Hello,

We build large model aircraft and rock crawlers, and need a high-voltage digital servo of the standard size. The ones we buy now strip their gears or burn out. We expect to take 1,500 a year.

It runs on 6 to 12 V. At 12 V it must give 6.7 N m at stall and turn 60 degrees in 0.09 s unloaded, over 120 degrees of travel. It must hold 1.7 N m for good, such as 10 kg hanging from its arm at least 15 mm out. Stalls are short. Play at the output may be 0.6 degrees at most, and it must know its angle at power-up.

It drops into our 41.5 x 20.5 mm openings and bolts down with M3 screws on the usual 48 to 49 by 10 mm pattern. We have 34 mm below the mounting ears, and 55 mm overall with the arm and its screw on. The shaft needs the 25-tooth, 5.9 mm spline with an M3 thread, so our metal arms fit too. Power comes by a two-pole RCY plug, the signal by a three-way JR plug. Please stay under 105 g.

Crawlers throw grit at it, which must stay out of the gears. We need no water rating. We change worn gears ourselves, so they should come out by hand once the screws are undone.

We can pay 120 euros each, and 12,000 euros for tooling. The maker is a small milling and turning shop that also cuts gears. It can't grind a bore under 3 mm.

Regards

**Design reasoning**

**What 10 kg and a full stall do to a 20 mm body**

The opening fixes the plan: I take 40.5 x 20 mm, which leaves 0.5 mm at each end and 0.25 mm at each side. Everything else is a fight for room inside that.

There are two load cases. The lasting one is 1.7 N m; 10 kg on a hole at 16.5 mm makes 98 N x 0.0165 m = 1.6 N m. The short one is 6.7 N m, which at the same hole pulls 6.7 / 0.0165 = 406 N. The first must hurt nothing. The second must not strip a gear.

A brushed motor would be cheaper to drive, but its brushes would carry the stall current, and burnt-out motors are the customer's complaint. I buy a brushless motor, 17 mm across and 20 long: 26,000 rpm at 12 V, and 45 mN m at 10.3 A. It stands upright in a 17.1 mm seat, which leaves 1.45 mm of case at each side before the shallow outside grooves. The speed asks for 667 degrees/s, or 111 rpm, so the ratio may be 26,000 / 111 = 234 at most. At 70% efficiency the torque needs 6.7 / (0.045 x 0.7) = 213 at least.

**Getting 214:1 between two case walls**

With walls of 1.15 mm the gear room is 17.7 mm wide, so the output gear can be little over 17 mm across. Three meshes would need about 6:1 each. With a 16.5 mm pitch circle on the output, the last pinion would then have a pitch circle of 2.75 mm, and no room for a pin that carries the load. Four meshes fit: 10:54, 13:51, 11:37 and 11:33, together 213.8:1. At 70% efficiency, 45 mN m x 213.8 x 0.7 = 6.7 N m. The speed is 26,000 / 213.8 = 122 rpm, or 60 degrees in 0.082 s.

The train folds back and forth over three axes. First and third gear share the centre pin; the second gear runs above the motor. The last mesh carries 6.7 N m / 8.25 mm = 812 N along the pitch circle, 896 N square to the tooth. The pin spans 12.5 mm from deck to cover, and bends at 896 x (12.5/4 - 5.9/8) / 1.50 mm³ = 1,430 MPa; the third wheel's own mesh adds about a tenth. Hardened 100Cr6 at 2.48 mm bears about 2,000 MPa. A 2 mm pin has half the section modulus and would fail.

That pin squeezes the first pinion, which has only 13 teeth of module 0.3. I shift its teeth out by 0.8 module, and that leaves a 0.56 mm rim round the bore.

The last two meshes use a 25 degree pressure angle and faces of 3 and 5.9 mm. I estimate the flank pressure at full stall at close to 2,400 MPa, about what case-hardened steel bears once. There is no margin there, so these gears are 16MnCr5. But stalls recur, so flanks and tooth roots must still be worked out for repeated ones, and the faces widened if they fall short.

Each compound gear could be one piece, but a hob can't run out against the larger wheel beside the pinion. Instead each pinion is hobbed from end to end, its tips are turned down over a stub, and the stub is pressed into a toothed hole broached in the wheel. That needs only ordinary hobbing and broaching, which serves the price. The stub stays soft, so it gives as it enters the hard wheel. The pinions' bores are too small for this shop to grind, so they are reamed before hardening and run with 0.02 mm of play on ground pins; the first is reamed 0.01 mm larger, as its thin rim closes when its wheel is pressed on.

**Holding the shaft**

The output gear, its stop and the splined shaft are one piece, in two ball bearings. The upper is 6 x 12 x 4 mm, in the cover, and rubber-sealed against grit. A lower bearing standing on the deck under the gear would foul the first wheel, which passes 2.75 mm from the output axis. So it goes up inside the gear: a 5 x 13 x 4 mm bearing on a slim post of the deck. The tooth roots leave 0.95 mm of metal round it, so it can't be larger.

The bearings' centres are 11.4 mm apart. With the rod pulling in the worst direction, the upper one sees 406 x (1 + 7.85/11.4) + 896 x 2.95/11.4 = 917 N at stall, and the lower one 944 N. They are rated at 295 and 430 N at rest. The lasting load makes at most 240 N, which both bear. A full stall against a rod will dent the races. That stays open: either plain bushes replace the ball bearings, with play and grit seal worked out anew, or you agree to change bearings along with the gears.

The post bends at 944 N x 2 mm / 10.1 mm³ = 187 MPa at a sharp step. With 6061 yielding near 275 MPa that is too close, so the middle case is 7075-T6; the covers are 6061-T6.

The shaft's neck is 5.28 mm across, round an M3 thread. Stall twists it at 6,700 / 25.9 mm³ = 259 MPa, and with the rod's bending the combined stress is about 480 MPa. The steel's core yields at 640 or more.

A rib on the gear meets two flats in the cover at 90 degrees each way, beyond the 60 that the controller uses. At stall torque it presses on 1.13 x 2.9 mm with 1,010 N, or 310 MPa, against about 385 for the aluminium.

**Three milled boxes**

Die casting would make cheaper cases, but three dies would eat the tooling money, and the seats would still need milling. At 1,500 a year I mill all three from block and anodise them. The cover's bearing and bush seats are cut in one holding, and so are the deck's post and pin seats. Of the seats that place the gears, only the motor's pilot is cut from the other side, so the first wheel has thinner and shorter teeth to allow for the error.

The tooling money goes into the broaches and one small mould, for the rubber grommet. The horn is milled too, from 7075-T6. Glass-filled nylon would be cheaper apiece, but a full stall would break it.

**Angle, heat and wires**

A potentiometer would wear. I put a magnet on an acetal stem that runs down through the hollow post and springs into the output gear. A 14-bit chip below reads it in steps of 0.02 degrees, at once on power-up.

The control board lies under the motor, with its transistors facing the bottom cover through a silicone pad. The height adds up as 0.8 floor, 1.6 gap, 0.8 board, 0.3 gap, 20 motor and 1.9 deck, which puts the gear deck at 25.4 mm.

Holding 1.7 N m takes about 2.6 A, so the windings give off 2.6² x 0.68 = 4.6 W, which passes into the case. A stall makes 10.3² x 0.68 = 72 W. The controller therefore falls back to 2.6 A after 0.6 s, and a thermistor on the can guards the rest. The supply's r.m.s. current is held to the 3 A that the power plug stands.

The four lead wires lie side by side in the grommet, which its notch squeezes on to them. Four thin wires join the sensor board to the control board by a small plug.

**Putting it together, and getting at the gears**

The pins go into the deck, then the motor with its pinion, then the magnet holder and its clip. First gear, second gear, output gear and third gear drop on in that order, and the gear cover closes them. From below come the sensor board with its two pillars, the grommet and the control board. The motor's eight pins are soldered only after that board is screwed down, so they carry no strain. Four M2 x 30 screws clamp all three case parts.

Both bearings are pressed in at their outer rings and slide at their inner ones. With the screws out, the cover and gears lift off by hand. Changing the motor means unsoldering it.

**Check against the brief**

- Stall torque 6.7 N m: not shown, as the calculation just reaches it with a guessed 70% efficiency; to be tested. If the gears lose more, the 10.3 A limit must rise, and the heat with it.
- 60 degrees in 0.09 s: likely, but not proven. It takes 0.082 s at the motor's free speed, which leaves 8 ms for the gears' drag and the start from rest; both are to be tested, and a faster winding chosen if they take longer. A winding for 24,000 rpm would draw 8% less current for the same torque, but it takes 0.089 s, and 1 ms is too little.
- Supply of 6 to 12 V: to be tested; the torque and speed above hold at 12 V.
- Travel 120 degrees: met, with stops at 180 in all.
- 1.7 N m for good, 10 kg at 15 mm or more: met for strength, at 16.5 mm, with at most 240 N on bearings that stand 295 or more. Missed for heat in still air, by a rough sum: 4.6 W / (0.007 m² x 10 W/m²K) makes the case 66 K warmer, and the controller cuts the drive at 75 C. It needs a metal mount that draws heat from the ears, or a motor with lower losses. Motor heat is to be tested. The metal horn sees 150 x 1.7 / 6.7 = 38 MPa of its 500, where a nylon one would creep.
- Full stall on the supplied horn: met. At the outer hole the arm sees 406 N x 11 mm / 29.7 mm³ = 150 MPa, and 7075-T6 yields near 500. Glass-filled nylon bears about 110, and a horn that snaps in flight can bring a model down on someone.
- Play 0.6 degrees: an estimated 0.5 at nominal sizes, most of it from the last two meshes and their pins. The metal horn's 0.002 mm of slack round its spline adds 2 x 0.002 / 2.8 rad, or 0.08 degrees, which makes 0.58. Broaching and anodising can easily leave the socket 0.01 mm wider all round, which would add another 0.4 and miss the need. The hub must therefore be slit and closed on the spline by a pinch screw, which the model lacks, and the gears' tolerances added up; to be tested, with the horn on.
- Angle at power-up: met; the magnet turns with the shaft, whose 180 degrees lie within the chip's one turn.
- Opening: met by the metal case, missed with its lead. The rubber grommet stands out another 4.5 mm at the cable end and must be bent aside as the servo goes in, but its 1.3 mm wires can't pass in the 1 mm that is free. The lead must leave through the bottom cover, in the 3.6 mm left below it; its bend and grip are to be worked out. The model below doesn't have this yet, and it holds up the release.
- Ear pattern, spline and plugs: met, with 4.5 mm holes at 48.5 x 10 mm, 25 teeth on 5.9 mm with an M3 thread, and RCY and JR plugs.
- Below the ears: met by the case, 30.4 mm; the lead's bend under it must be shown to stay within the 34 mm. Overall with horn and screw: met, 50.1 mm, and 50.1 + 3.6 = 53.7 mm if the lead fills the room below.
- Mass 105 g: estimated at 91 g; to be weighed.
- Grit: met. Stepped lips close the joints. The shaft leaves the cover through a gap of about 0.4 mm, but the bearing behind it has rubber seals, and its inner ring has only 0.01 mm of play on the shaft. An open bearing would save 1 mm of height and a little drag, but let grit through to the gears.
- Gears out by hand: met for the output gear and the three on pins; missed for the motor's pinion, which is pressed on its shaft. Would motor and pinion as one spare part, soldered in, do for you?
- 120 euros, and 12,000 for tooling: not costed, which must be done before release. Milled cases, pressed gear pairs, a bought motor and only one mould serve them. The milled horn needs no mould, but a broach for its blind spline socket, and costs more apiece than a moulded one.

design.py (build123d, millimetres) builds the pieces and their assembly, and ends with product, the parts list, where each made piece names the folder of its shop programs. Its other words: bodies: what moves as one, the first standing still; joins: how the copies of a body hold; joints: a tree, each at 0 in the pose drawn; couples: gears, screws, belts and cables; cables: drawn only; order: each copy with the way it comes from, and how far; show: about six seconds of the product at work; stands: false if it is held, hung or bolted down; mounted: what a wall, door or bench holds; beside: lies by the product; yearly: how many are made in a year; spec: the ratings, loads, sizes and flows of such a product; drives: what moves each axis; tools: tool points with their payload. Part 1 of 2:

FILE: design.py
"""High-voltage digital servo, standard size: 6.7 N m at 12 V, 120 degrees.

The servo's own axes: X from the cable end to the motor end, Z along the output shaft from the bottom face.
The three case parts share that origin; every other piece has its own.
"""

import math
from dataclasses import dataclass

from build123d import *


@dataclass(frozen=True)
class Gear:
    """Involute spur teeth. A pinion's tips are cropped by so many modules, to leave a land that can take a case; inside its wheel they are turned down to the stub."""

    module: float
    teeth: int
    shift: float
    crop: float = 0
    stub_d: float = 0
    pressure: float = 20
    backlash: float = 0.015

    @property
    def pitch_d(self):
        return self.module * self.teeth

    @property
    def tip_d(self):
        return self.pitch_d + 2 * self.module * (1 + self.shift - self.crop)

    @property
    def root_d(self):
        return self.pitch_d - 2 * self.module * (1.25 - self.shift)

    @property
    def socket_d(self):
        """The hole from which a wheel's socket for this pinion is broached; it clears the root fillets."""
        return round(self.root_d + 0.9 * self.module, 1)


# Case
LENGTH, WIDTH, HEIGHT, CORNER_R = 40.5, 20, 41, 3.5
LOWER_JOINT, UPPER_JOINT = 10.4, 28.8
BOTTOM_CHAMFER, TOP_CHAMFER, NOSE_R = 1.2, 2, 5
BOSS_D, BOSS_H, BOSS_CHAMFER, BOSS_HOLE_D = 13.8, 2, 0.5, 6.3
GROOVES, GROOVE_PITCH, GROOVE_W, GROOVE_DEPTH = 6, 2.6, 1, 0.3
GROOVE_END_R = 3  # the lowest groove runs out on each side of the grommet
GROOVE_Z = [(LOWER_JOINT + UPPER_JOINT - GROOVE_W) / 2 + (k - (GROOVES - 1) / 2) * GROOVE_PITCH for k in range(GROOVES)]
SCREW_PITCH, SCREW_D, SCREW_LENGTH, SCREW_HOLE_D = (35.5, 15), 2, 30, 2.2
RECESS_D, RECESS_H = 4.4, 2.1
SCREW_CORE_D, SCREW_TAP_DEPTH, SCREW_DRILL_DEPTH = 1.6, 4.2, 5.6

# Mounting ears: the standard servo pattern, 48 to 49 by 10
EAR_Z, EAR_T, EAR_SPAN, EAR_TIP_W, EAR_TIP_R = 30.4, 2.3, 54.5, 19, 1.5
EAR_PITCH, EAR_HOLE_D, EAR_SLOT_W, EAR_EDGE_R = (48.5, 10), 4.5, 3, 0.2

# Eight-sided rooms and lips as (wall at the sides, distance from the case screws at the corners)
ROOM, GEAR_ROOM, DECK_ROOM, FLOOR_ROOM = (1.3, 1.95), (1.15, 1.8), (1.2, 1.85), (1.3, 2.9)
LIP, REBATE, BOARD_EDGE = (0.7, 1.5), (0.67, 1.47), (1.6, 3.2)
ROOM_R, LIP_H, REBATE_H, FLOOR_T, FLOOR_STEP_Z, TONGUE_W = 2.2, 0.8, 0.9, 0.8, 2.9, 3
LEAD_IN, SMALL_LEAD_IN = 0.3, 0.2

# Gear train, 214:1
HEAVY = {"pressure": 25, "backlash": 0.007}  # the last two meshes bear the most, and with their pins give most of the output's play
MOTOR_PINION, FIRST_WHEEL = Gear(0.3, 10, 0.45, crop=0.1), Gear(0.3, 54, -0.45, crop=0.05, backlash=0.06)  # thin and short teeth, as the motor is located from the deck's other side
FIRST_PINION, SECOND_WHEEL = Gear(0.3, 13, 0.8, crop=0.3, stub_d=4.5), Gear(0.3, 51, -0.8)  # shifted far, for a rim round the pin
SECOND_PINION, THIRD_WHEEL = Gear(0.4, 11, 0.5, crop=0.2, stub_d=4.8, **HEAVY), Gear(0.4, 37, -0.5, **HEAVY)
THIRD_PINION, OUTPUT_WHEEL = Gear(0.5, 11, 0.35, crop=0.1, stub_d=6.1, **HEAVY), Gear(0.5, 33, -0.35, **HEAVY)
OUTPUT_X = 10 - LENGTH / 2
CENTRE_X = OUTPUT_X + (OUTPUT_WHEEL.pitch_d + THIRD_PINION.pitch_d) / 2
MOTOR_X = CENTRE_X + (FIRST_WHEEL.pitch_d + MOTOR_PINION.pitch_d) / 2
PRESS, LIGHT_PRESS, BUSH_PRESS, SLIP, PLAY = 0.02, 0.01, 0.03, 0.01, 0.02
END_FLOAT, OUTPUT_FLOAT, GAP, WHEEL_GAP = 0.05, 0.08, 0.2, 0.3

# Heights of the train, from the deck up
DECK_Z, DECK_T, THRUST_D, THRUST_H, BUSH_PROUD = 25.4, 1.9, 4, 0.15, 0.25
FIRST_FACE, SECOND_FACE, THIRD_FACE, OUTPUT_FACE = 0.9, 1.7, 3, 5.9
MOTOR_Z, THRUST_Z = DECK_Z - DECK_T, DECK_Z + THRUST_H
FIRST_Z = THRUST_Z + END_FLOAT
SECOND_Z = FIRST_Z + FIRST_FACE + WHEEL_GAP
OUTPUT_Z = SECOND_Z + SECOND_FACE + WHEEL_GAP
THIRD_Z = OUTPUT_Z + OUTPUT_FACE + WHEEL_GAP
TRAIN_TOP = THIRD_Z + THIRD_FACE
CEILING_Z = TRAIN_TOP + END_FLOAT + BUSH_PROUD
BELL_D, BELL_BORE, BELL_ROOF = 10, 7.6, 1.7
BELL_H = THIRD_Z - WHEEL_GAP - SECOND_Z
SECOND_PINION_Z = SECOND_Z + BELL_H - BELL_ROOF
FIRST_PINION_L, SECOND_PINION_L, THIRD_PINION_L = OUTPUT_Z - END_FLOAT - FIRST_Z, TRAIN_TOP - SECOND_PINION_Z, TRAIN_TOP - OUTPUT_Z
MOTOR_PINION_L, MOTOR_PINION_Z, MOTOR_PINION_LEAD_D, MOTOR_PINION_LEAD_L = 2.4, 24.5, 1.6, 1.4

# Pins, bushes and the turret that carries the second pin above the motor pinion
# The pins are pressed into deck and turret; the gears and the cover's bushes slide on to them
CENTRE_BORE, CENTRE_PIN_L, CENTRE_PIN_Z, SECOND_BORE, SECOND_PIN_L, SECOND_PIN_Z = 2.5, 16.3, 23.85, 1.5, 10.4, 29.75
FIRST_BORE = CENTRE_BORE + 0.01  # the first pinion's thin rim closes most when its wheel is pressed on
CENTRE_SEAT_D, SECOND_SEAT_D = CENTRE_BORE - PLAY - LIGHT_PRESS, SECOND_BORE - PLAY - LIGHT_PRESS
CENTRE_BUSH_D, SECOND_BUSH_D, BUSH_L, BUSH_Z, PIN_CHAMFER, PIN_LEAD_IN = 4.5, 3, 2.3, CEILING_Z - BUSH_PROUD, 0.15, 0.1
TURRET_D, TURRET_Z, TURRET_ROOF_Z = 7, SECOND_PINION_Z - END_FLOAT, 27.3
FIRST_WHEEL_ROOM_D, THIRD_WHEEL_ROOM_D, SECOND_PINION_ROOM_D, BEARING_WAY_D = 16.9, 15.8, 7, 12.5

# Output shaft: the standard 25-tooth servo spline, 5.9 across, with an M3 thread
SPLINE_TEETH, SPLINE_D, SPLINE_ROOT_D, SPLINE_TOP, SPLINE_CHAMFER = 25, 5.9, 5.3, 47.3, 0.5
HORN_SCREW_D, HORN_SCREW_L, HORN_SCREW_HEAD, HORN_SINK_D = 3, 6, (5.7, 1.65), 3.8
HORN_CORE_D, HORN_TAP_DEPTH, HORN_DRILL_DEPTH = 2.5, 6, 7.5
NECK_D, NECK_R, NECK_Z, NECK_SLOPE = SPLINE_ROOT_D - 0.02, 0.5, 42.7, 30  # a round run-out, just under the grooves' roots
SHOULDER_D, SHOULDER_R, SKIRT_D = 6.4, 0.2, 14.7

# Output bearings as (bore, outside, width) and their seats
# The outer rings are pressed in and the inner rings slide on, so that cover and gears lift off by hand
UPPER_BEARING, LOWER_BEARING = (6, 12, 4), (5, 13, 4)
UPPER_BEARING_Z, LOWER_BEARING_Z = TRAIN_TOP + GAP, SECOND_Z
UPPER_SEAT_D, LOWER_SEAT_D = UPPER_BEARING[1] - LIGHT_PRESS, LOWER_BEARING[1] - LIGHT_PRESS
JOURNAL_D, POST_D, SHOULDER_Z = UPPER_BEARING[0] - SLIP, LOWER_BEARING[0] - SLIP, UPPER_BEARING_Z - OUTPUT_FLOAT
UPPER_RELIEF_D, LOWER_RELIEF_D, RELIEF_H = 10.6, 11.2, 0.15
POST_BASE_D, POST_BORE, POST_TOP = 6.8, 3.2, 30

# End stop: a rib, solid with the output gear, meets two flats in the cover at 90 degrees each way
STOP_W, STOP_TOP, STOP_BLEND_R, STOP_ROOM_D, STOP_ROOM_R = 3, UPPER_BEARING_Z - WHEEL_GAP, 2.1, 17.4, 1.3
TRAVEL = 120

# Brushless motor, size 1720
MOTOR_D, MOTOR_L, MOTOR_SEAT_D, MOTOR_SHAFT_D, MOTOR_SHAFT_TAIL, MOTOR_SHAFT_PLAY = 17, 20, 17.1, 1.5, 0.1, 0.03
MOTOR_PILOT_D, MOTOR_PILOT_H, PINION_ROOM_D = 4.45, 0.8, 4.5
ROTOR_D, ROTOR_L, MOTOR_SCREW_PITCH, MOTOR_TAP_DEPTH = 7.5, 13, 11, 3
SMALL_SCREW_D, SMALL_SCREW_L, SMALL_HOLE_D, SMALL_CORE_D, SPOT_FACE_D, SPOT_FACE_Z = 1.6, 4, 1.8, 1.25, 3.5, DECK_Z - 0.3
PHASE_PINS, PHASE_PIN_D, PHASE_HOLE_D = [(-4.7, y) for y in (4.5, 0, -4.5)], 0.9, 1.1
HALL_PINS, HALL_PIN_D, HALL_HOLE_D = [(6.2, y) for y in (2.6, 1.3, 0, -1.3, -2.6)], 0.4, 0.6

# Control board, thermal pad, and the two pillars that carry both boards
BOARD_Z, BOARD_T = 2.4, 0.8
PILLAR_PITCH, PILLAR_AF, PILLAR_L, PILLAR_STUD_L, PILLAR_TAP_DEPTH = 11.6, 3, 13, 4, 4
PILLARS, BOARD_TOP = [(OUTPUT_X, side * PILLAR_PITCH / 2) for side in (-1, 1)], BOARD_Z + BOARD_T
PAD, PAD_R, PAD_T, PAD_X = (13, 13), 1, 1, 5.6  # the transistors squeeze it 15 to 25%
LEAD_PADS, LEAD_HOLE_D = [(-14, y) for y in (3, 1, -1, -3)], 1.2

# Angle sensor
SENSOR_BOARD, SENSOR_BOARD_R, SENSOR_BOARD_SHIFT, SENSOR_BOARD_Z = (13, 15.6), 1, 2.3, BOARD_TOP + PILLAR_L
SENSOR_SEAT_Z, SENSOR_POST_W, SENSOR_TAP_DEPTH, SENSOR_DRILL_DEPTH, BAY_END_X = SENSOR_BOARD_Z + BOARD_T, 3.6, 3.8, 5, 0.8
MAGNET_D, MAGNET_H, MAGNET_PRESS, HOLDER_HEAD_D, HOLDER_HEAD_H, HOLDER_STEM_D, HOLDER_Z = 4, 2, 0.09, 6, 3.7, 3, SENSOR_SEAT_Z + 2.5
STAKE_D, STAKE_BORE, STAKE_T = 4.9, 3.3, 0.3
CLIP_GROOVE_D, CLIP_D, CLIP_T, CLIP_Z = 1.9, 4.5, 0.5, POST_TOP + 0.1  # DIN 6799
CLIP_GROOVE_W, CLIP_LAND = CLIP_T + 0.05, 1

# The holder's tang is D-shaped, so it fits one way only, and slit, so its two prongs spring into the gear with a finger's force
TANG_FLAT, TANG_R, TANG_W, TANG_H, TANG_SLIT, TANG_SPRING = 0.85, 0.85, 2.7, 2.8, 1, 0.04
TANG_SLIT_Y, TANG_Z, TANG_MOUTH_D, TANG_GRIP_H = (TANG_FLAT - HOLDER_STEM_D / 2) / 2, CLIP_Z + CLIP_GROOVE_W + CLIP_LAND, 3.4, 1.5

# Sensor lead: four wires, soldered to the sensor board, with a JST SH plug for the socket on the control board
SOCKET, SENSOR_PLUG, SOCKET_PITCH, SOCKET_FLOOR, SOCKET_RIB = (6, 2.9, 4.25), (5, 1.9, 5), 1, 1.3, 0.4
SOCKET_X, SOCKET_Y, SENSOR_WAYS = -4.7, 6.35, (-1.5, -0.5, 0.5, 1.5)
SENSOR_PADS, SENSOR_HOLE_D = [(SOCKET_X + 1.3 * way, -5.2) for way in SENSOR_WAYS], 0.6
SENSOR_WIRE_D, SENSOR_LOOP_X, SENSOR_LOOP_Z = 0.55, -2.6, (11.5, 8.5)

# Grommet and lead
GROMMET_FLANGE, GROMMET_FLANGE_T, GROMMET_OUT = (7.2, 4.2), 1.3, 4.5
GROMMET_ROOT, GROMMET_TIP, GROMMET_R, GROMMET_EDGE_R = (6.8, 3.8), (6.4, 3.3), 0.65, 0.45
GROMMET_MOUTH = (5.2, 1.7)  # a lip thick enough for the rubber to fill
GROMMET_NECK, NOTCH, GROMMET_COLLAR, GROMMET_COLLAR_T = (6.7, 3.85), (6.4, 3.4), (7, 4.8), 0.9  # the notch squeezes the rubber 14 to 20%
WIRE_D, WIRE_WAY = 1.3, (5.2, 1.4)
LEAD_Z = LOWER_JOINT + NOTCH[1] / 2
POWER_PLUG, POWER_PITCH, POWER_SHROUD_L = (19, 6.6, 4.2), 2.5, 10  # JST RCY
SIGNAL_PLUG, SIGNAL_PITCH, SIGNAL_GRIP_L, PLUG_STEP = (14, 7.9, 2.7), 2.54, 5, 0.15  # JR servo plug
LEAD_BOW = [(10, 60, 15, 30), (4, 73, 35, 18), (-8, 84, 58, 0), (-23, 88, 90, -15), (-39, 81, 135, -35), (-46, 65, 180, -55)]  # x, z, lean, twist
LEAD_BEND_R, LEAD_DROP_X, PLUG_Y, PLUG_ENTRY = 4, LEAD_BOW[-1][0], -24, 3
POWER_PLUG_X, SIGNAL_PLUG_X = LEAD_DROP_X + 4.5, LEAD_DROP_X - 4.5

# Horn, which comes loose with its screw: each pair of arms as (reach, first hole)
HORN_ARMS, HORN_HOLES, HORN_HOLE_PITCH, HORN_HOLE_D = ((19.5, 7.5), (19, 7)), 4, 3, 1.5
HORN_REACH = HORN_ARMS[0][1] + (HORN_HOLES - 1) * HORN_HOLE_PITCH
HORN_T, HORN_TAPER, HORN_TIP_R, HORN_CROTCH_R, HORN_RIM_D, HORN_RIM_H, HORN_EDGE_R = 2.3, 8, 2.8, 1.2, 8.2, 0.3, 0.25
HORN_H, HORN_HUB_D, HORN_SOCKET_H, HORN_WEB, HORN_WELL_D, HORN_BORE = 5.8, 11, 3.9, 1.1, 6.2, 3.2
HORN_SLACK, HORN_MOUTH_H = 0.002, 0.5  # the socket is that much over the spline on every radius: it slides on by hand
HORN_GROOVE_D, HORN_GROOVE_H = 6.1, 0.6  # at the socket's blind end, where the broach's chips break off

ON_BASE = (Align.CENTER, Align.CENTER, Align.MIN)
HANGING = (Align.CENTER, Align.CENTER, Align.MAX)


def level(z):
    return Plane.XY.offset(z)


def room(wall, web):
    """The case's outline drawn in by wall, its corners cut off at web from the case screws."""
    x, y = LENGTH / 2 - wall, WIDTH / 2 - wall
    reach = sum(SCREW_PITCH) / 2 - web * math.sqrt(2)
    half = [(reach - y, -y), (x, x - reach), (x, reach - x), (reach - y, y)]
    with BuildSketch() as plan:
        Polygon(*half, *[(-u, -v) for u, v in half], align=None)
        fillet(plan.vertices(), ROOM_R)
    return plan.sketch


def teeth(gear, tip_d=None, less=0.0):
    """A gear's outline with a tooth on +X; less takes that much off every face."""
    angle = math.radians(gear.pressure)
    base = gear.pitch_d / 2 * math.cos(angle)
    root, tip = gear.root_d / 2 - less, (tip_d or gear.tip_d) / 2 - less
    thickness = gear.module * (math.pi / 2 + 2 * gear.shift * math.tan(angle)) - gear.backlash - 2 * less
    heel, pitch = root + 0.3 * gear.module, 2 * math.pi / gear.teeth
    foot = max(base, heel)

    def half(r):
        roll = math.acos(base / max(r, base))
        return thickness / gear.pitch_d + math.tan(angle) - angle - math.tan(roll) + roll

    def point(r, turn):
        return r * math.cos(turn), r * math.sin(turn)

    with BuildLine() as tooth:
        for side in (-1, 1):
            ThreePointArc(*[point(r, side * half(r)) for r in (foot, (foot + tip) / 2, tip)])
            if foot > heel:
                Line(*[point(r, side * half(foot)) for r in (heel, foot)])
        ThreePointArc(*[point(tip, side * half(tip)) for side in (-1, 0, 1)])
        ThreePointArc(point(heel, half(foot)), point(root, pitch / 2), point(heel, pitch - half(foot)))
    with BuildSketch() as outline:
        add(Face(Wire([edge.moved(turn) for turn in PolarLocations(0, gear.teeth).local_locations for edge in tooth.edges()])))
    return outline.sketch


def socket(pinion):
    """The toothed hole in a wheel that grips its pinion's stub."""
    with BuildSketch() as hole:
        add(teeth(pinion, pinion.stub_d, less=PRESS / 2))
        Circle(pinion.socket_d / 2)
    return hole.sketch


def serration(less=0.0):
    """The spline's outline: right-angled vee grooves, one of them on +X; less takes that much off every radius."""
    with BuildSketch() as outline:
        Circle(SPLINE_D / 2 - less)
        with PolarLocations(SPLINE_ROOT_D / 2 - less, SPLINE_TEETH):
            Polygon((0, 0), (0.35, -0.35), (0.35, 0.35), align=None, mode=Mode.SUBTRACT)
    return outline.sketch


def ear_plan():
    root_x, tip_x = LENGTH / 2 - TOP_CHAMFER, EAR_SPAN / 2
    half = [(root_x, -WIDTH / 2), (tip_x, -EAR_TIP_W / 2), (tip_x, EAR_TIP_W / 2), (root_x, WIDTH / 2)]
    with BuildSketch() as plan:
        Polygon(*half, *[(-x, -y) for x, y in half], align=None)
        fillet(plan.vertices().filter_by(lambda v: abs(v.X) > LENGTH / 2), EAR_TIP_R)
        with GridLocations(*EAR_PITCH, 2, 2):
            Circle(EAR_HOLE_D / 2, mode=Mode.SUBTRACT)
        with GridLocations(EAR_SPAN, EAR_PITCH[1], 2, 2):
            Rectangle(EAR_SPAN - EAR_PITCH[0], EAR_SLOT_W, mode=Mode.SUBTRACT)
    return plan.sketch


def attic_plan():
    """The upper room of the gear cover: the half round that the stop sweeps, the way to the bearing, third wheel and second pinion."""
    with BuildSketch() as plan:
        with Locations((OUTPUT_X, 0)):
            Circle(STOP_ROOM_D / 2)
        with Locations((OUTPUT_X + STOP_W / 2, 0)):
            Rectangle(LENGTH, WIDTH, align=(Align.MIN, Align.CENTER), mode=Mode.SUBTRACT)
        fillet(plan.vertices().group_by(Axis.X)[-1], STOP_ROOM_R)
        for x, d in ((OUTPUT_X, BEARING_WAY_D), (CENTRE_X, THIRD_WHEEL_ROOM_D), (MOTOR_X, SECOND_PINION_ROOM_D)):
            with Locations((x, 0)):
                Circle(d / 2)
    return plan.sketch


def stop_plan():
    """The shaft's shoulder with the stop's rib, which runs out past the turned blank."""
    with BuildSketch() as plan:
        Circle(SHOULDER_D / 2)
        Rectangle(SKIRT_D / 2 + SHOULDER_R, STOP_W, align=(Align.MAX, Align.CENTER))
        fillet(plan.vertices().filter_by(lambda v: -SHOULDER_D / 2 < v.X < 0), STOP_BLEND_R)
    return plan.sketch


def tang_plan(less=0.0):
    """The stem with one flat; less takes that much off every face."""
    with BuildSketch() as plan:
        Circle(HOLDER_STEM_D / 2 - less)
        with Locations((0, TANG_FLAT - less)):
            Rectangle(2 * HOLDER_STEM_D, HOLDER_STEM_D, align=(Align.CENTER, Align.MIN), mode=Mode.SUBTRACT)
        fillet(plan.vertices().group_by(Axis.Y)[-1], TANG_R - less)
    return plan.sketch


def keyed_rebate():
    """The bottom cover's rebate leaves a tongue, which enters the lip's gap at the grommet: the cover fits one way round only."""
    depth = ROOM[0] - REBATE[0]
    run = TONGUE_W / 2 + math.sqrt(ROOM_R**2 - (ROOM_R - depth) ** 2)
    with BuildSketch() as plan:
        add(room(*REBATE))
        with Locations((REBATE[0] - LENGTH / 2, 0)):
            Rectangle(2 * depth, 2 * run, mode=Mode.SUBTRACT)
            with Locations((ROOM_R, 0)), GridLocations(0, 2 * run, 1, 2):
                Circle(ROOM_R)
    return plan.sketch


def bay_plan(posts=False):
    """The electronics bay beside the motor; under the deck two posts stand in it for the sensor board."""
    with BuildSketch() as plan:
        add(room(*ROOM))
        with Locations((BAY_END_X, 0)):
            Rectangle(LENGTH, WIDTH, align=(Align.MIN, Align.CENTER), mode=Mode.SUBTRACT)
        fillet(plan.vertices().group_by(Axis.X)[-1], ROOM_R)
        if posts:
            with Locations((OUTPUT_X, 0)), GridLocations(0, PILLAR_PITCH + WIDTH, 1, 2):
                SlotCenterToCenter(WIDTH, SENSOR_POST_W, rotation=90, mode=Mode.SUBTRACT)
            offset(amount=-ROOM_R + 0.1)
            offset(amount=ROOM_R - 0.1)
    return plan.sketch


def island(x, d):
    """A round post on the deck, cut back where the first wheel passes it."""
    with BuildSketch() as plan:
        with Locations((x, 0)):
            Circle(d / 2)
        with Locations((CENTRE_X, 0)):
            Circle(FIRST_WHEEL_ROOM_D / 2, mode=Mode.SUBTRACT)
    return plan.sketch


def seat(d, depth, mouth):
    """The room of a flat-bottomed hole with a lead-in, from z = 0 down."""
    with BuildPart() as hole:
        Cylinder(d / 2, depth, align=HANGING)
        Cone(d / 2, d / 2 + mouth, mouth, align=HANGING)
    return hole.part


def make_gear_cover():
    ear_top, seat_top, bush_top = EAR_Z + EAR_T, UPPER_BEARING_Z + UPPER_BEARING[2], BUSH_Z + BUSH_L
    with BuildPart() as ears:
        with BuildSketch(level(EAR_Z)):
            add(ear_plan())
        extrude(amount=EAR_T)
        fillet(ears.edges().filter_by(Plane.XY), EAR_EDGE_R)
    with BuildPart() as cover:
        # Hood: round corners at the cable end, a round nose at the motor end, one chamfer along both
        with Locations((0, 0, ear_top - EAR_T / 2)):
            Box(LENGTH, WIDTH, HEIGHT - ear_top + EAR_T / 2, align=ON_BASE)
        fillet(cover.edges().filter_by(Axis.Z).group_by(Axis.X)[0], CORNER_R)
        fillet(cover.edges().filter_by(Axis.Y).group_by(Axis.X)[-1].sort_by(Axis.Z)[-1], NOSE_R)
        chamfer(cover.edges().filter_by(Axis.X).group_by(Axis.Z)[-1], TOP_CHAMFER)
        # The band under the ears, and the ears with their rounded edges
        with BuildSketch(level(UPPER_JOINT)):
            RectangleRounded(LENGTH, WIDTH, CORNER_R)
        extrude(amount=EAR_Z + EAR_T / 2 - UPPER_JOINT)
        add(ears.part)
        # Boss round the shaft
        with Locations((OUTPUT_X, 0, HEIGHT)):
            Cylinder(BOSS_D / 2, BOSS_H, align=ON_BASE)
        chamfer(cover.edges().group_by(Axis.Z)[-1], BOSS_CHAMFER)
        # Rebate and gear rooms
        for plan, top in ((room(*REBATE), UPPER_JOINT + REBATE_H), (room(*GEAR_ROOM), THIRD_Z), (attic_plan(), CEILING_Z)):
            with BuildSketch(level(UPPER_JOINT)):
                add(plan)
            extrude(amount=top - UPPER_JOINT, mode=Mode.SUBTRACT)
        # Seats of the upper bearing and the two bushes
        for x, d, top in ((OUTPUT_X, UPPER_SEAT_D, seat_top), (CENTRE_X, CENTRE_BUSH_D, bush_top), (MOTOR_X, SECOND_BUSH_D, bush_top)):
            with Locations(Location((x, 0, CEILING_Z), (180, 0, 0))):
                add(seat(d, top - CEILING_Z, SMALL_LEAD_IN), mode=Mode.SUBTRACT)
        with Locations((OUTPUT_X, 0, seat_top)):
            Cylinder(UPPER_RELIEF_D / 2, RELIEF_H, align=ON_BASE, mode=Mode.SUBTRACT)
            Hole(BOSS_HOLE_D / 2)
        # M2 threads for the case screws
        with Locations((0, 0, UPPER_JOINT)), GridLocations(*SCREW_PITCH, 2, 2):
            Cylinder(SCREW_D / 2, SCREW_TAP_DEPTH, align=ON_BASE, mode=Mode.SUBTRACT)
            Cylinder(SCREW_CORE_D / 2, SCREW_DRILL_DEPTH, align=ON_BASE, mode=Mode.SUBTRACT)
    return cover.part


def make_middle_case():
    with BuildPart() as case:
        with BuildSketch(level(LOWER_JOINT)):
            RectangleRounded(LENGTH, WIDTH, CORNER_R)
        extrude(amount=UPPER_JOINT - LOWER_JOINT)
        # Cooling grooves
        for z in GROOVE_Z:
            with BuildSketch(level(z)):
                Rectangle(LENGTH + 2, WIDTH + 2)
                RectangleRounded(LENGTH - 2 * GROOVE_DEPTH, WIDTH - 2 * GROOVE_DEPTH, CORNER_R - GROOVE_DEPTH, mode=Mode.SUBTRACT)
                if z == GROOVE_Z[0]:
                    with Locations((-LENGTH / 2, 0)):
                        Rectangle(4, WIDTH - 2 * CORNER_R, mode=Mode.SUBTRACT)
                    with Locations((GROOVE_DEPTH - GROOVE_END_R - LENGTH / 2, 0)), GridLocations(0, WIDTH - 2 * CORNER_R, 1, 2):
                        Circle(GROOVE_END_R)
            extrude(amount=GROOVE_W, mode=Mode.SUBTRACT)
        # A lip at each joint, and the sunk gear deck
        with BuildSketch(level(LOWER_JOINT - LIP_H), level(UPPER_JOINT)):
            add(room(*LIP))
        extrude(amount=LIP_H)
        for end in (0, -1):
            chamfer(case.edges().group_by(Axis.Z)[end], SMALL_LEAD_IN)
        with BuildSketch(level(DECK_Z)):
            add(room(*DECK_ROOM))
        extrude(amount=HEIGHT, mode=Mode.SUBTRACT)
        # Turret for the second pin, and the post that carries the lower bearing
        for x, d, top in ((MOTOR_X, TURRET_D, TURRET_Z), (OUTPUT_X, POST_BASE_D, LOWER_BEARING_Z)):
            with BuildSketch(level(DECK_Z)):
                add(island(x, d))
            extrude(amount=top - DECK_Z)
        with Locations((OUTPUT_X, 0, LOWER_BEARING_Z)):
            Cylinder(POST_D / 2, POST_TOP - LOWER_BEARING_Z, align=ON_BASE)
        chamfer(case.edges().filter_by_position(Axis.Z, POST_TOP - 0.01, POST_TOP + 0.01).filter_by(lambda e: e.center().X < 0), LEAD_IN)
        with Locations((OUTPUT_X, 0, POST_TOP)):
            Hole(POST_BORE / 2)
        # Thrust face under the first gear, and the seats of both pins
        with Locations((CENTRE_X, 0, DECK_Z)):
            Cylinder(THRUST_D / 2, THRUST_H, align=ON_BASE)
        for x, d, top, floor in ((CENTRE_X, CENTRE_SEAT_D, THRUST_Z, CENTRE_PIN_Z), (MOTOR_X, SECOND_SEAT_D, TURRET_Z, SECOND_PIN_Z)):
            with Locations((x, 0, top)):
                add(seat(d, top - floor, PIN_LEAD_IN), mode=Mode.SUBTRACT)
        # Motor seat, the pinion's room inside the turret, and the motor's screw holes
        with Locations((MOTOR_X, 0, 0)):
            Cylinder(MOTOR_SEAT_D / 2, MOTOR_Z, align=ON_BASE, mode=Mode.SUBTRACT)
            Cylinder(PINION_ROOM_D / 2, TURRET_ROOF_Z, align=ON_BASE, mode=Mode.SUBTRACT)
        with Locations((MOTOR_X, 0, DECK_Z)), GridLocations(0, MOTOR_SCREW_PITCH, 1, 2):
            Cylinder(SPOT_FACE_D / 2, DECK_Z - SPOT_FACE_Z, align=HANGING, mode=Mode.SUBTRACT)
            Hole(SMALL_HOLE_D / 2)
        # Electronics bay, with M1.6 threads in its two posts
        extrude(bay_plan(), SENSOR_SEAT_Z, mode=Mode.SUBTRACT)
        extrude(bay_plan(posts=True), MOTOR_Z, mode=Mode.SUBTRACT)
        with Locations((0, 0, SENSOR_SEAT_Z)), Locations(*PILLARS):
            Cylinder(SMALL_SCREW_D / 2, SENSOR_TAP_DEPTH, align=ON_BASE, mode=Mode.SUBTRACT)
            Cylinder(SMALL_CORE_D / 2, SENSOR_DRILL_DEPTH, align=ON_BASE, mode=Mode.SUBTRACT)
        # Notch for the grommet, and the case screws' holes
        with Locations((-LENGTH / 2, 0, 0)):
            Box(4, NOTCH[0], LOWER_JOINT + NOTCH[1], align=ON_BASE, mode=Mode.SUBTRACT)
        with GridLocations(*SCREW_PITCH, 2, 2):
            Hole(SCREW_HOLE_D / 2)
    return case.part


def make_bottom_cover():
    with BuildPart() as cover:
        with BuildSketch():
            RectangleRounded(LENGTH, WIDTH, CORNER_R)
        extrude(amount=LOWER_JOINT)
        chamfer(cover.edges().group_by(Axis.Z)[0], BOTTOM_CHAMFER)
        # Rebate and room, which steps in over the screws' recesses
        for plan, floor in ((keyed_rebate(), LOWER_JOINT - REBATE_H), (room(*ROOM), FLOOR_STEP_Z), (room(*FLOOR_ROOM), FLOOR_T)):
            with BuildSketch(level(floor)):
                add(plan)
            extrude(amount=LOWER_JOINT, mode=Mode.SUBTRACT)
        # Recesses for the screw heads, open toward the corners
        with BuildSketch():
            for corner in GridLocations(*SCREW_PITCH, 2, 2):
                x, y, _ = corner.position
                SlotCenterPoint((x + math.copysign(1, x), y + math.copysign(1, y)), (x, y), RECESS_D)
        extrude(amount=RECESS_H, mode=Mode.SUBTRACT)
        with GridLocations(*SCREW_PITCH, 2, 2):
            Hole(SCREW_HOLE_D / 2)
    return cover.part


def make_output_gear():
    """Gear, stop and splined shaft in one piece; z = 0 is the rim of the skirt round the lower bearing."""
    skirt, face, stop, journal, neck, top, tang = (z - LOWER_BEARING_Z for z in (OUTPUT_Z, OUTPUT_Z + OUTPUT_FACE, STOP_TOP, SHOULDER_Z, NECK_Z, SPLINE_TOP, TANG_Z + TANG_H))
    with BuildPart() as beside_stop:
        with BuildSketch(level(face)):
            Circle(SKIRT_D)
            add(stop_plan(), mode=Mode.SUBTRACT)
        extrude(amount=stop - face)
        fillet(beside_stop.faces().sort_by(Axis.Z)[0].inner_wires()[0].edges(), SHOULDER_R)
    with BuildPart() as gear:
        with BuildSketch(level(neck)):
            add(serration())
        extrude(amount=top - neck)
        with BuildSketch(Plane.XZ):
            Polygon((SPLINE_D / 2 - SPLINE_CHAMFER, top), (SPLINE_D, top), (SPLINE_D, top - SPLINE_D / 2 - SPLINE_CHAMFER), align=None)
        revolve(axis=Axis.Z, mode=Mode.SUBTRACT)
        # Journal, and the neck, whose slope leads the bearing on
        Cylinder(JOURNAL_D / 2, neck, align=ON_BASE)
        with BuildSketch(Plane.XZ), Locations(Location((NECK_D / 2 + NECK_R, neck), NECK_SLOPE - 90)):
            SlotCenterPoint((NECK_R, 0), (0, 0), 2 * NECK_R)
        revolve(axis=Axis.Z, mode=Mode.SUBTRACT)
        # Skirt, stop, shoulder and teeth
        Cylinder(SKIRT_D / 2, stop, align=ON_BASE)
        add(beside_stop.part, mode=Mode.SUBTRACT)
        Cylinder(SHOULDER_D / 2, journal, align=ON_BASE)
        with BuildSketch(level(skirt)):
            add(teeth(OUTPUT_WHEEL))
        extrude(amount=OUTPUT_FACE)
        # Seat of the lower bearing, and the socket for the magnet holder, whose wide mouth lets the prongs bend
        with Locations(Rotation(180, 0, 0)):
            add(seat(LOWER_SEAT_D, LOWER_BEARING[2], LEAD_IN), mode=Mode.SUBTRACT)
        for d, height in ((LOWER_RELIEF_D, LOWER_BEARING[2] + RELIEF_H), (TANG_MOUTH_D, tang - TANG_GRIP_H)):
            Cylinder(d / 2, height, align=ON_BASE, mode=Mode.SUBTRACT)
        extrude(tang_plan(TANG_SPRING), tang + 2 * GAP, mode=Mode.SUBTRACT)
        # Thread for the horn screw
        with Locations((0, 0, top)):
            CounterSinkHole(HORN_SCREW_D / 2, HORN_SINK_D / 2, HORN_TAP_DEPTH, 90)
            Hole(HORN_CORE_D / 2, HORN_DRILL_DEPTH)
    return gear.part


def pinion(gear, length, bore, stub):
    """z = 0 is the chamfered end of the stub, which enters the wheel."""
    r, past = gear.stub_d / 2, gear.tip_d
    with BuildPart() as piece:
        extrude(teeth(gear), length)
        with BuildSketch(Plane.XZ):
            Polygon((r - SMALL_LEAD_IN, 0), (past, 0), (past, stub), (r, stub), (r, SMALL_LEAD_IN), align=None)
        revolve(axis=Axis.Z, mode=Mode.SUBTRACT)
        Hole(bore / 2)
    return piece.part


def socket_room(its_pinion, height):
    """The toothed hole through a wheel, with a lead-in at the top."""
    with BuildPart() as hole:
        extrude(socket(its_pinion), height)
        with Locations((0, 0, height)):
            Cone(its_pinion.socket_d / 2, its_pinion.socket_d / 2 + SMALL_LEAD_IN, SMALL_LEAD_IN, align=HANGING)
    return hole.part


def wheel(gear, face, its_pinion):
    with BuildPart() as piece:
        extrude(teeth(gear), face)
        add(socket_room(its_pinion, face), mode=Mode.SUBTRACT)
    return piece.part


def make_motor_pinion():
    """The lower part of its bore is eased: that guides it on to the shaft and keeps the pressing force low."""
    with BuildPart() as piece:
        extrude(teeth(MOTOR_PINION), MOTOR_PINION_L)
        Hole((MOTOR_SHAFT_D - LIGHT_PRESS) / 2)
        Cylinder(MOTOR_PINION_LEAD_D / 2, MOTOR_PINION_LEAD_L, align=ON_BASE, mode=Mode.SUBTRACT)
    return piece.part


def make_first_pinion():
    return pinion(FIRST_PINION, FIRST_PINION_L, FIRST_BORE, FIRST_FACE)


def make_second_pinion():
    return pinion(SECOND_PINION, SECOND_PINION_L, SECOND_BORE, BELL_ROOF)


def make_third_pinion():
    return pinion(THIRD_PINION, THIRD_PINION_L, CENTRE_BORE, THIRD_FACE)


def make_first_wheel():
    return wheel(FIRST_WHEEL, FIRST_FACE, FIRST_PINION)


def make_second_wheel():
    """A bell that covers the turret, with its teeth round the rim."""
    with BuildPart() as bell:
        extrude(teeth(SECOND_WHEEL), SECOND_FACE)
        Cylinder(BELL_D / 2, BELL_H, align=ON_BASE)
        chamfer(bell.edges().group_by(Axis.Z)[-1], SMALL_LEAD_IN)
        Cylinder(BELL_BORE / 2, BELL_H - BELL_ROOF, align=ON_BASE, mode=Mode.SUBTRACT)
        add(socket_room(SECOND_PINION, BELL_H), mode=Mode.SUBTRACT)
    return bell.part


def make_third_wheel():
    return wheel(THIRD_WHEEL, THIRD_FACE, THIRD_PINION)


def pin(bore, length):
    with BuildPart() as piece:
        Cylinder((bore - PLAY) / 2, length, align=ON_BASE)
        chamfer(piece.edges().filter_by(GeomType.CIRCLE), PIN_CHAMFER)
    return piece.part


def bush(seat, bore):
    with BuildPart() as piece:
        Cylinder((seat + BUSH_PRESS) / 2, BUSH_L, align=ON_BASE)
        with Locations((0, 0, BUSH_L)):
            CounterSinkHole(bore / 2, bore / 2 + PIN_CHAMFER, BUSH_L, 90)
    return piece.part


def make_centre_pin():
    return pin(CENTRE_BORE, CENTRE_PIN_L)


def make_second_pin():
    return pin(SECOND_BORE, SECOND_PIN_L)


def make_centre_bush():
    return bush(CENTRE_BUSH_D, CENTRE_BORE)


def make_second_bush():
    return bush(SECOND_BUSH_D, SECOND_BORE)


def magnet_holder(rim_bore, rim_h):
    """z = 0 is the magnet's face, and the rim hangs below it. A clip keeps the stem in the deck when the gear is lifted off the tang."""
    stem_top = TANG_Z - HOLDER_Z
    with BuildPart() as holder:
        Cylinder(HOLDER_HEAD_D / 2, HOLDER_HEAD_H, align=ON_BASE)
        Cylinder(HOLDER_STEM_D / 2, stem_top, align=ON_BASE)
        with BuildSketch(level(stem_top)):
            add(tang_plan())
        extrude(amount=TANG_H)
        chamfer(holder.edges().group_by(Axis.Z)[-1], SMALL_LEAD_IN)
        # The slit, and a flat on each side, so that the prongs bear only where they can give
        with BuildSketch(level(stem_top)):
            with Locations((0, TANG_SLIT_Y)):
                Rectangle(HOLDER_HEAD_D, TANG_SLIT)
            with GridLocations(TANG_W + TANG_SLIT, 0, 2, 1):
                Rectangle(TANG_SLIT, HOLDER_HEAD_D)
        extrude(amount=TANG_H, mode=Mode.SUBTRACT)
        with BuildSketch(level(CLIP_Z - HOLDER_Z)):
            Circle(HOLDER_HEAD_D / 2)
            Circle(CLIP_GROOVE_D / 2, mode=Mode.SUBTRACT)
        extrude(amount=CLIP_GROOVE_W, mode=Mode.SUBTRACT)
        Cylinder((MAGNET_D - MAGNET_PRESS) / 2, MAGNET_H, align=ON_BASE, mode=Mode.SUBTRACT)
        with BuildSketch():
            Circle(STAKE_D / 2)
            Circle(rim_bore / 2, mode=Mode.SUBTRACT)
        extrude(amount=-rim_h)
    return holder.part


def make_magnet_holder():
    """As set: its rim is staked hot over the magnet."""
    return magnet_holder(STAKE_BORE, STAKE_T)


def make_control_board():
    with BuildPart() as board:
        extrude(room(*BOARD_EDGE), BOARD_T)
        for places, d in ((LEAD_PADS, LEAD_HOLE_D), (PILLARS, SMALL_HOLE_D)):
            with Locations(*places):
                Hole(d / 2)
        for places, d in ((PHASE_PINS, PHASE_HOLE_D), (HALL_PINS, HALL_HOLE_D)):
            with Locations((MOTOR_X, 0)), Locations(*places):
                Hole(d / 2)
    return board.part


def make_sensor_board():
    """Its origin lies on the output axis, under the angle chip."""
    with BuildPart() as board:
        with BuildSketch(), Locations((SENSOR_BOARD_SHIFT, 0)):
            RectangleRounded(*SENSOR_BOARD, SENSOR_BOARD_R)
        extrude(amount=BOARD_T)
        with GridLocations(0, PILLAR_PITCH, 1, 2):
            Hole(SMALL_HOLE_D / 2)
        with Locations((-OUTPUT_X, 0)), Locations(*SENSOR_PADS):
            Hole(SENSOR_HOLE_D / 2)
    return board.part


def make_thermal_pad():
    with BuildPart() as pad:
        with BuildSketch():
            RectangleRounded(*PAD, PAD_R)
        extrude(amount=PAD_T)
    return pad.part


def across(x):
    return Plane.YZ.offset(x)


def wire_way():
    """The way through the grommet: the notch squeezes it on to the lead, and it flares toward the mouth."""
    with BuildPart() as way:
        for x, size in ((-GROMMET_OUT, GROMMET_MOUTH), (0, WIRE_WAY), (ROOM[0] + GROMMET_COLLAR_T, WIRE_WAY)):
            with BuildSketch(across(x)):
                RectangleRounded(*size, GROMMET_R)
        loft(ruled=True)
    return way.part


def make_grommet():
    """x = 0 is the case's end face; the lead leaves toward -X."""
    with BuildPart() as grommet:
        with BuildSketch(across(0)):
            RectangleRounded(*GROMMET_FLANGE, GROMMET_R)
        extrude(amount=-GROMMET_FLANGE_T)
        fillet(grommet.edges().group_by(Axis.X)[0], GROMMET_EDGE_R)
        for x, size in ((-GROMMET_OUT, GROMMET_TIP), (0, GROMMET_ROOT)):
            with BuildSketch(across(x)):
                RectangleRounded(*size, GROMMET_R)
        loft()
        # Neck, drawn as moulded, larger than its notch, and collar behind the wall
        with BuildSketch(across(0)):
            Rectangle(*GROMMET_NECK)
        extrude(amount=ROOM[0])
        with BuildSketch(across(ROOM[0])):
            RectangleRounded(*GROMMET_COLLAR, GROMMET_R)
        extrude(amount=GROMMET_COLLAR_T)
        add(wire_way(), mode=Mode.SUBTRACT)
    return grommet.part


def horn_plan():
    with BuildSketch() as plan:
        for k in range(4):
            tip = HORN_ARMS[k % 2][0] - HORN_TIP_R
            with BuildSketch(mode=Mode.PRIVATE) as arm:
                with BuildLine():
                    end = CenterArc((tip, 0), HORN_TIP_R, HORN_TAPER - 90, 180 - 2 * HORN_TAPER)
                    root = (end @ 1).Y + (end @ 1).X * math.tan(math.radians(HORN_TAPER))
                    Polyline(end @ 1, (0, root), (0, -root), end @ 0)
                make_face()
            add(arm.sketch, rotation=90 * k)
        fillet(plan.vertices().sort_by_distance((0, 0, 0))[:4], HORN_CROTCH_R)
    return plan.sketch


def make_horn():
    arms_z = HORN_H - HORN_T
    with BuildPart() as horn:
        with BuildSketch(level(arms_z)):
            add(horn_plan())
            for k in range(4):
                with Locations(Rotation(0, 0, 90 * k)), Locations(*[(HORN_ARMS[k % 2][1] + n * HORN_HOLE_PITCH, 0) for n in range(HORN_HOLES)]):
                    Circle(HORN_HOLE_D / 2, mode=Mode.SUBTRACT)
        extrude(amount=HORN_T)
        fillet(horn.faces().sort_by(Axis.Z)[-1].outer_wire().edges(), HORN_EDGE_R)
        with Locations((0, 0, HORN_H)):
            Cylinder(HORN_RIM_D / 2, HORN_RIM_H, align=ON_BASE)
        with BuildSketch(level(HORN_H + HORN_RIM_H)):
            Circle(HORN_WELL_D / 2)
        extrude(amount=HORN_SOCKET_H + HORN_WEB - HORN_H - HORN_RIM_H, mode=Mode.SUBTRACT)
        fillet(horn.edges().group_by(Axis.Z)[-1], HORN_EDGE_R)
        # Hub with its socket for the 25-tooth spline
        with BuildSketch(level(arms_z)):
            Circle(HORN_HUB_D / 2)
        extrude(amount=-arms_z)
        extrude(serration(-HORN_SLACK), HORN_SOCKET_H, mode=Mode.SUBTRACT)
        with Locations((0, 0, HORN_SOCKET_H)):
            Cylinder(HORN_GROOVE_D / 2, HORN_GROOVE_H, align=HANGING, mode=Mode.SUBTRACT)
        Cone(SPLINE_D / 2 + SMALL_LEAD_IN, SPLINE_ROOT_D / 2 - SMALL_LEAD_IN, HORN_MOUTH_H, align=ON_BASE, mode=Mode.SUBTRACT)
        Hole(HORN_BORE / 2)
    return horn.part


# Bought parts


def make_motor():
    """Can, end bells and solder pins; z = 0 is the front face."""
    stand_off = MOTOR_Z - MOTOR_L - BOARD_TOP
    with BuildPart() as motor:
        Cylinder(MOTOR_D / 2, MOTOR_L, align=HANGING)
        chamfer(motor.edges().filter_by(GeomType.CIRCLE), 0.3)
        Cylinder(MOTOR_PILOT_D / 2, MOTOR_PILOT_H, align=ON_BASE)
        with Locations((0, 0, -MOTOR_L / 2)):
            Cylinder(ROTOR_D / 2 + 0.3, ROTOR_L + 1, mode=Mode.SUBTRACT)
        Hole((MOTOR_SHAFT_D + MOTOR_SHAFT_PLAY) / 2)
        with GridLocations(0, MOTOR_SCREW_PITCH, 1, 2):
            Cylinder(SMALL_SCREW_D / 2, MOTOR_TAP_DEPTH, align=HANGING, mode=Mode.SUBTRACT)
        for places, d in ((PHASE_PINS, PHASE_PIN_D), (HALL_PINS, HALL_PIN_D)):
            with Locations((0, 0, -MOTOR_L)), Locations(*places):
                Cylinder(d / 2 + 0.25, stand_off, align=HANGING)
                Cylinder(d / 2, stand_off + BOARD_T + 0.4, align=HANGING)
    return motor.part


def make_motor_rotor():
    """The shaft stands out at the rear, where an anvil takes the force when the pinion is pressed on."""
    rear, front = -MOTOR_L - MOTOR_SHAFT_TAIL, MOTOR_PINION_Z + MOTOR_PINION_L - MOTOR_Z
    with BuildPart() as rotor:
        with Locations((0, 0, rear)):
            Cylinder(MOTOR_SHAFT_D / 2, front - rear, align=ON_BASE)
        with Locations((0, 0, -MOTOR_L / 2)):
            Cylinder(ROTOR_D / 2, ROTOR_L)
    return rotor.part

def bearing_ring(size, outer):
    """One ring of a ball bearing; the balls go with the outer one, and cage, shields and seals are left out."""
    inside, outside, width = size
    track, ball = (inside + outside) / 4, 0.3 * (outside - inside) / 2
    with BuildPart() as ring:
        with BuildSketch(Plane.XZ) as section:
            left, right = (track + 0.6 * ball, outside / 2) if outer else (inside / 2, track - 0.6 * ball)
            with Locations(((left + right) / 2, width / 2)):
                Rectangle(right - left, width)
            chamfer(section.vertices().group_by(Axis.X)[-1 if outer else 0], 0.1)
            if not outer:
                with Locations((track, width / 2)):
                    Circle(ball + 0.02, mode=Mode.SUBTRACT)
        revolve(axis=Axis.Z)
        if outer:
            with Locations((0, 0, width / 2)), PolarLocations(track, 9):
                Sphere(ball, rotation=(0, 90, 0))
    return ring.part


def screw(d, length, head_d, head_h, crown, key):
    """z = 0 is under the head. crown: the radius of the head's edge; key: across the flats of its socket, or 0 for a cross."""
    with BuildPart() as piece:
        Cylinder(head_d / 2, head_h, align=ON_BASE)
        fillet(piece.edges().group_by(Axis.Z)[-1], crown)
        Cylinder(d / 2, length, align=HANGING)
        chamfer(piece.edges().group_by(Axis.Z)[0], 0.12 * d)
        with BuildSketch(level(head_h)):
            if key:
                RegularPolygon(key / 2, 6, major_radius=False)
            else:
                for turn in (0, 90):
                    Rectangle(d, d / 4, rotation=turn)
        extrude(amount=-0.55 * head_h, mode=Mode.SUBTRACT)
    return piece.part


def make_case_screw():
    """Its head is knurled up to the crown."""
    head_d, knurl_h = 3.8, 1.4
    with BuildPart() as piece:
        add(screw(SCREW_D, SCREW_LENGTH, head_d, 2, 0.25, 1.5))
        with BuildSketch(), PolarLocations(head_d / 2, 24):
            Rectangle(0.15, 0.15, rotation=45)
        extrude(amount=knurl_h, mode=Mode.SUBTRACT)
    return piece.part


def make_small_screw():
    return screw(SMALL_SCREW_D, SMALL_SCREW_L, 3.2, 1.3, 0.7, 0)


def make_horn_screw():
    return screw(HORN_SCREW_D, HORN_SCREW_L, *HORN_SCREW_HEAD, 1.35, 2)


def make_pillar():
    """Hexagon standoff; z = 0 is its tapped end."""
    with BuildPart() as pillar:
        with BuildSketch():
            RegularPolygon(PILLAR_AF / 2, 6, major_radius=False)
        extrude(amount=PILLAR_L)
        Cylinder(SMALL_SCREW_D / 2, PILLAR_L + PILLAR_STUD_L, align=ON_BASE)
        chamfer(pillar.edges().group_by(Axis.Z)[-1], SMALL_LEAD_IN)
        Cylinder(SMALL_SCREW_D / 2, PILLAR_TAP_DEPTH, align=ON_BASE, mode=Mode.SUBTRACT)
    return pillar.part


def plug_plan(more=0.0):
    """The sensor plug's section; the rib on one side keys it."""
    with BuildSketch() as plan:
        Rectangle(SENSOR_PLUG[0] + more, SENSOR_PLUG[1] + more)
        with Locations((0, SENSOR_PLUG[1] / 2)):
            Rectangle(SOCKET_PITCH + more, SOCKET_RIB + more)
    return plan.sketch


def make_sensor_socket():
    """It grips the plug by friction; the contacts are left out."""
    with BuildPart() as socket_body:
        Box(*SOCKET, align=ON_BASE)
        with BuildSketch(level(SOCKET_FLOOR)):
            add(plug_plan(-PRESS))
        extrude(amount=SOCKET[2], mode=Mode.SUBTRACT)
    return socket_body.part


def make_sensor_plug():
    with BuildPart() as plug:
        extrude(plug_plan(), SENSOR_PLUG[2])
        chamfer(plug.edges().group_by(Axis.Z)[0], PIN_CHAMFER)
        with Locations((0, 0, SENSOR_PLUG[2])), GridLocations(SOCKET_PITCH, 0, len(SENSOR_WAYS), 1):
            Box(0.7, 1, 1, align=HANGING, mode=Mode.SUBTRACT)
    return plug.part


def make_clip():
    with BuildPart() as clip:
        with BuildSketch():
            Circle(CLIP_D / 2)
            Circle(CLIP_GROOVE_D / 2, mode=Mode.SUBTRACT)
            Polygon((0, 0), (CLIP_D, -0.6 * CLIP_D), (CLIP_D, 0.6 * CLIP_D), align=None, mode=Mode.SUBTRACT)
            Rectangle(CLIP_D, 0.82 * CLIP_GROOVE_D, align=(Align.MIN, Align.CENTER), mode=Mode.SUBTRACT)
        extrude(amount=CLIP_T)
    return clip.part


def make_magnet():
    with BuildPart() as magnet:
        Cylinder(MAGNET_D / 2, MAGNET_H, align=ON_BASE)
        chamfer(magnet.edges().filter_by(GeomType.CIRCLE), PIN_CHAMFER)
    return magnet.part


def make_power_plug():
    """Shrouded two-pin plug, keyed by two filled corners; the wires enter at x = 0, and it lies on z = 0."""
    length, width, height = POWER_PLUG
    with BuildPart() as plug:
        with BuildSketch(across(0)), Locations((0, height / 2)):
            RectangleRounded(width - 2 * PLUG_STEP, height, 0.25)
        extrude(amount=length - POWER_SHROUD_L)
        with BuildSketch(across(length)), Locations((0, height / 2)):
            RectangleRounded(width, height, 0.25)
        extrude(amount=-POWER_SHROUD_L)
        with BuildSketch(across(length)) as mouth:
            with Locations((0, height / 2)):
                Rectangle(width - 1, height - 1)
            chamfer(mouth.vertices().group_by(Axis.X)[-1], 0.6)
        extrude(amount=-length / 2, mode=Mode.SUBTRACT)
        with BuildSketch(across(length / 2)), Locations((0, height / 2)), GridLocations(POWER_PITCH, 0, 2, 1):
            Rectangle(0.65, 0.65)
        extrude(amount=length / 3)
        with BuildSketch(across(0)), Locations((0, height / 2)), GridLocations(POWER_PITCH, 0, 2, 1):
            Rectangle(1.9, 1.9)
        extrude(amount=PLUG_ENTRY, mode=Mode.SUBTRACT)
    return plug.part


def make_signal_plug():
    """Three-way socket housing with a square grip, a chamfered nose and a window at each contact's latch; the wires enter at x = 0, and it lies on z = 0."""
    length, width, height = SIGNAL_PLUG
    with BuildPart() as plug:
        with Locations((length / 2, 0, height / 2)):
            Box(length, width, height)
        chamfer(plug.edges().filter_by(Axis.X).group_by(Axis.Z)[0], 0.5)
        with Locations((SIGNAL_GRIP_L / 2, 0, height / 2)):
            Box(SIGNAL_GRIP_L, width + 2 * PLUG_STEP, height)
        for x, size, depth, funnel in ((0, 1.8, PLUG_ENTRY, 0), (length, 1, -6, 0), (length, 1.6, -0.4, 45)):
            with BuildSketch(across(x)), Locations((0, height / 2)), GridLocations(SIGNAL_PITCH, 0, 3, 1):
                Rectangle(size, size)
            extrude(amount=depth, taper=funnel, mode=Mode.SUBTRACT)
        with Locations((length / 2, 0, height)), GridLocations(0, SIGNAL_PITCH, 1, 3):
            Box(3, 1.5, 0.5, align=HANGING, mode=Mode.SUBTRACT)
    return plug.part


POSE = Location((0, 0, EAR_SPAN / 2), (0, 90, 0))
OUT, BACK, FRONT, UP, DOWN = [1, 0, 0], [-1, 0, 0], [0, -1, 0], [0, 0, 1], [0, 0, -1]


def place(x=0.0, y=0.0, z=0.0, flip=False, turn=0.0):
    return POSE * Location((x, y, z), (180 * flip, 0, turn))


def at(x, y, z):
    """A point on the servo's own axes, in the product's."""
    return [z, y, EAR_SPAN / 2 - x]


def lead_wire(k):
    """The way of the lead's k-th wire: from its hole in the board, through the grommet, over in a bow and down to its plug."""
    side, (pad_x, pad_y) = (1.5 - k) * WIRE_D, LEAD_PADS[k]
    way = [
        (at(pad_x, pad_y, BOARD_TOP), OUT),
        (at(pad_x, (pad_y + side) / 2, LEAD_Z - LEAD_BEND_R), OUT),
        (at(pad_x - LEAD_BEND_R, side, LEAD_Z), UP),
        (at(-LENGTH / 2 - GROMMET_OUT + 1, side, LEAD_Z), UP),
    ]
    for x, z, lean, twist in LEAD_BOW:
        a, t = math.radians(lean), math.radians(twist)
        outward = Vector(math.cos(a), 0, math.sin(a))
        way.append((Vector(x, side * math.cos(t), z) + outward * side * math.sin(t), [-outward.Z, 0, outward.X]))
    plug_x, pole, height = ((POWER_PLUG_X, POWER_PITCH / 2, POWER_PLUG[2]), (POWER_PLUG_X, -POWER_PITCH / 2, POWER_PLUG[2]),
                            (SIGNAL_PLUG_X, SIGNAL_PITCH, SIGNAL_PLUG[2]), (SIGNAL_PLUG_X, -SIGNAL_PITCH, SIGNAL_PLUG[2]))[k]
    way += [
        ([LEAD_DROP_X + side, 0, 14], DOWN),
        ([LEAD_DROP_X + 1.5 * side, PLUG_Y / 2, height / 2], FRONT),
        ([plug_x + pole, PLUG_Y, height / 2], FRONT),
        ([plug_x + pole, PLUG_Y - PLUG_ENTRY, height / 2], FRONT),
    ]
    return [["case", list(point), heading] for point, heading in way]


def sensor_wire(k):
    """The way of the sensor lead's k-th wire: from the plug, in a double loop that lets the control board be held clear of the case, to its hole in the sensor board."""
    plug_x, loop_x, (pad_x, pad_y) = SOCKET_X + SENSOR_WAYS[k] * SOCKET_PITCH, SENSOR_LOOP_X + SENSOR_WAYS[k] * (SENSOR_WIRE_D + 0.1), SENSOR_PADS[k]
    (high, low), r = SENSOR_LOOP_Z, (SOCKET_Y - pad_y) / 4
    way = [
        (at(plug_x, SOCKET_Y, BOARD_TOP + SOCKET_FLOOR + SENSOR_PLUG[2] - 1), OUT),
        (at(plug_x, SOCKET_Y, high), OUT),
        (at((plug_x + loop_x) / 2, SOCKET_Y - r, high + r), FRONT),
        (at(loop_x, SOCKET_Y - 2 * r, high), BACK),
        (at(loop_x, SOCKET_Y - 2 * r, low), BACK),
        (at(loop_x, pad_y + r, low - r), FRONT),
        (at((loop_x + pad_x) / 2, pad_y, low), OUT),
        (at(pad_x, pad_y, SENSOR_BOARD_Z), OUT),
    ]
    return [["case", point, heading] for point, heading in way]


if __name__ == "__main__":
    case_screw, small_screw, pillar = make_case_screw(), make_small_screw(), make_pillar()
    assembly = Compound(children=[
        place() * make_middle_case(),  # Middle case-1
        place() * make_gear_cover(),  # Gear cover-1
        place() * make_bottom_cover(),  # Bottom cover-1
        *[place(p.position.X, p.position.Y, RECESS_H, flip=True) * case_screw for p in GridLocations(*SCREW_PITCH, 2, 2)],  # Case screw
        place(MOTOR_X, 0, MOTOR_Z) * make_motor(),  # Motor-1
        place(MOTOR_X, 0, MOTOR_Z) * make_motor_rotor(),  # Motor rotor-1
        *[place(MOTOR_X, side * MOTOR_SCREW_PITCH / 2, SPOT_FACE_Z) * small_screw for side in (-1, 1)],  # Small screw
        place(MOTOR_X, 0, MOTOR_PINION_Z, turn=180 / MOTOR_PINION.teeth) * make_motor_pinion(),  # Motor pinion-1
        place(CENTRE_X, 0, BUSH_Z + BUSH_L, flip=True) * make_centre_bush(),  # Centre bush-1
        place(MOTOR_X, 0, BUSH_Z + BUSH_L, flip=True) * make_second_bush(),  # Second bush-1
        place(CENTRE_X, 0, CENTRE_PIN_Z) * make_centre_pin(),  # Centre pin-1
        place(MOTOR_X, 0, SECOND_PIN_Z) * make_second_pin(),  # Second pin-1
        place(CENTRE_X, 0, FIRST_Z) * make_first_wheel(),  # First wheel-1
        place(CENTRE_X, 0, FIRST_Z) * make_first_pinion(),  # First pinion-1
        place(MOTOR_X, 0, SECOND_Z) * make_second_wheel(),  # Second wheel-1
        place(MOTOR_X, 0, SECOND_PINION_Z) * make_second_pinion(),  # Second pinion-1
        place(CENTRE_X, 0, TRAIN_TOP, flip=True) * make_third_wheel(),  # Third wheel-1
        place(CENTRE_X, 0, TRAIN_TOP, flip=True) * make_third_pinion(),  # Third pinion-1
        place(OUTPUT_X, 0, LOWER_BEARING_Z) * make_output_gear(),  # Output gear-1
        place(OUTPUT_X, 0, LOWER_BEARING_Z) * bearing_ring(LOWER_BEARING, outer=False),  # Lower bearing inner ring-1
        place(OUTPUT_X, 0, LOWER_BEARING_Z) * bearing_ring(LOWER_BEARING, outer=True),  # Lower bearing outer ring-1
        place(OUTPUT_X, 0, UPPER_BEARING_Z) * bearing_ring(UPPER_BEARING, outer=False),  # Upper bearing inner ring-1
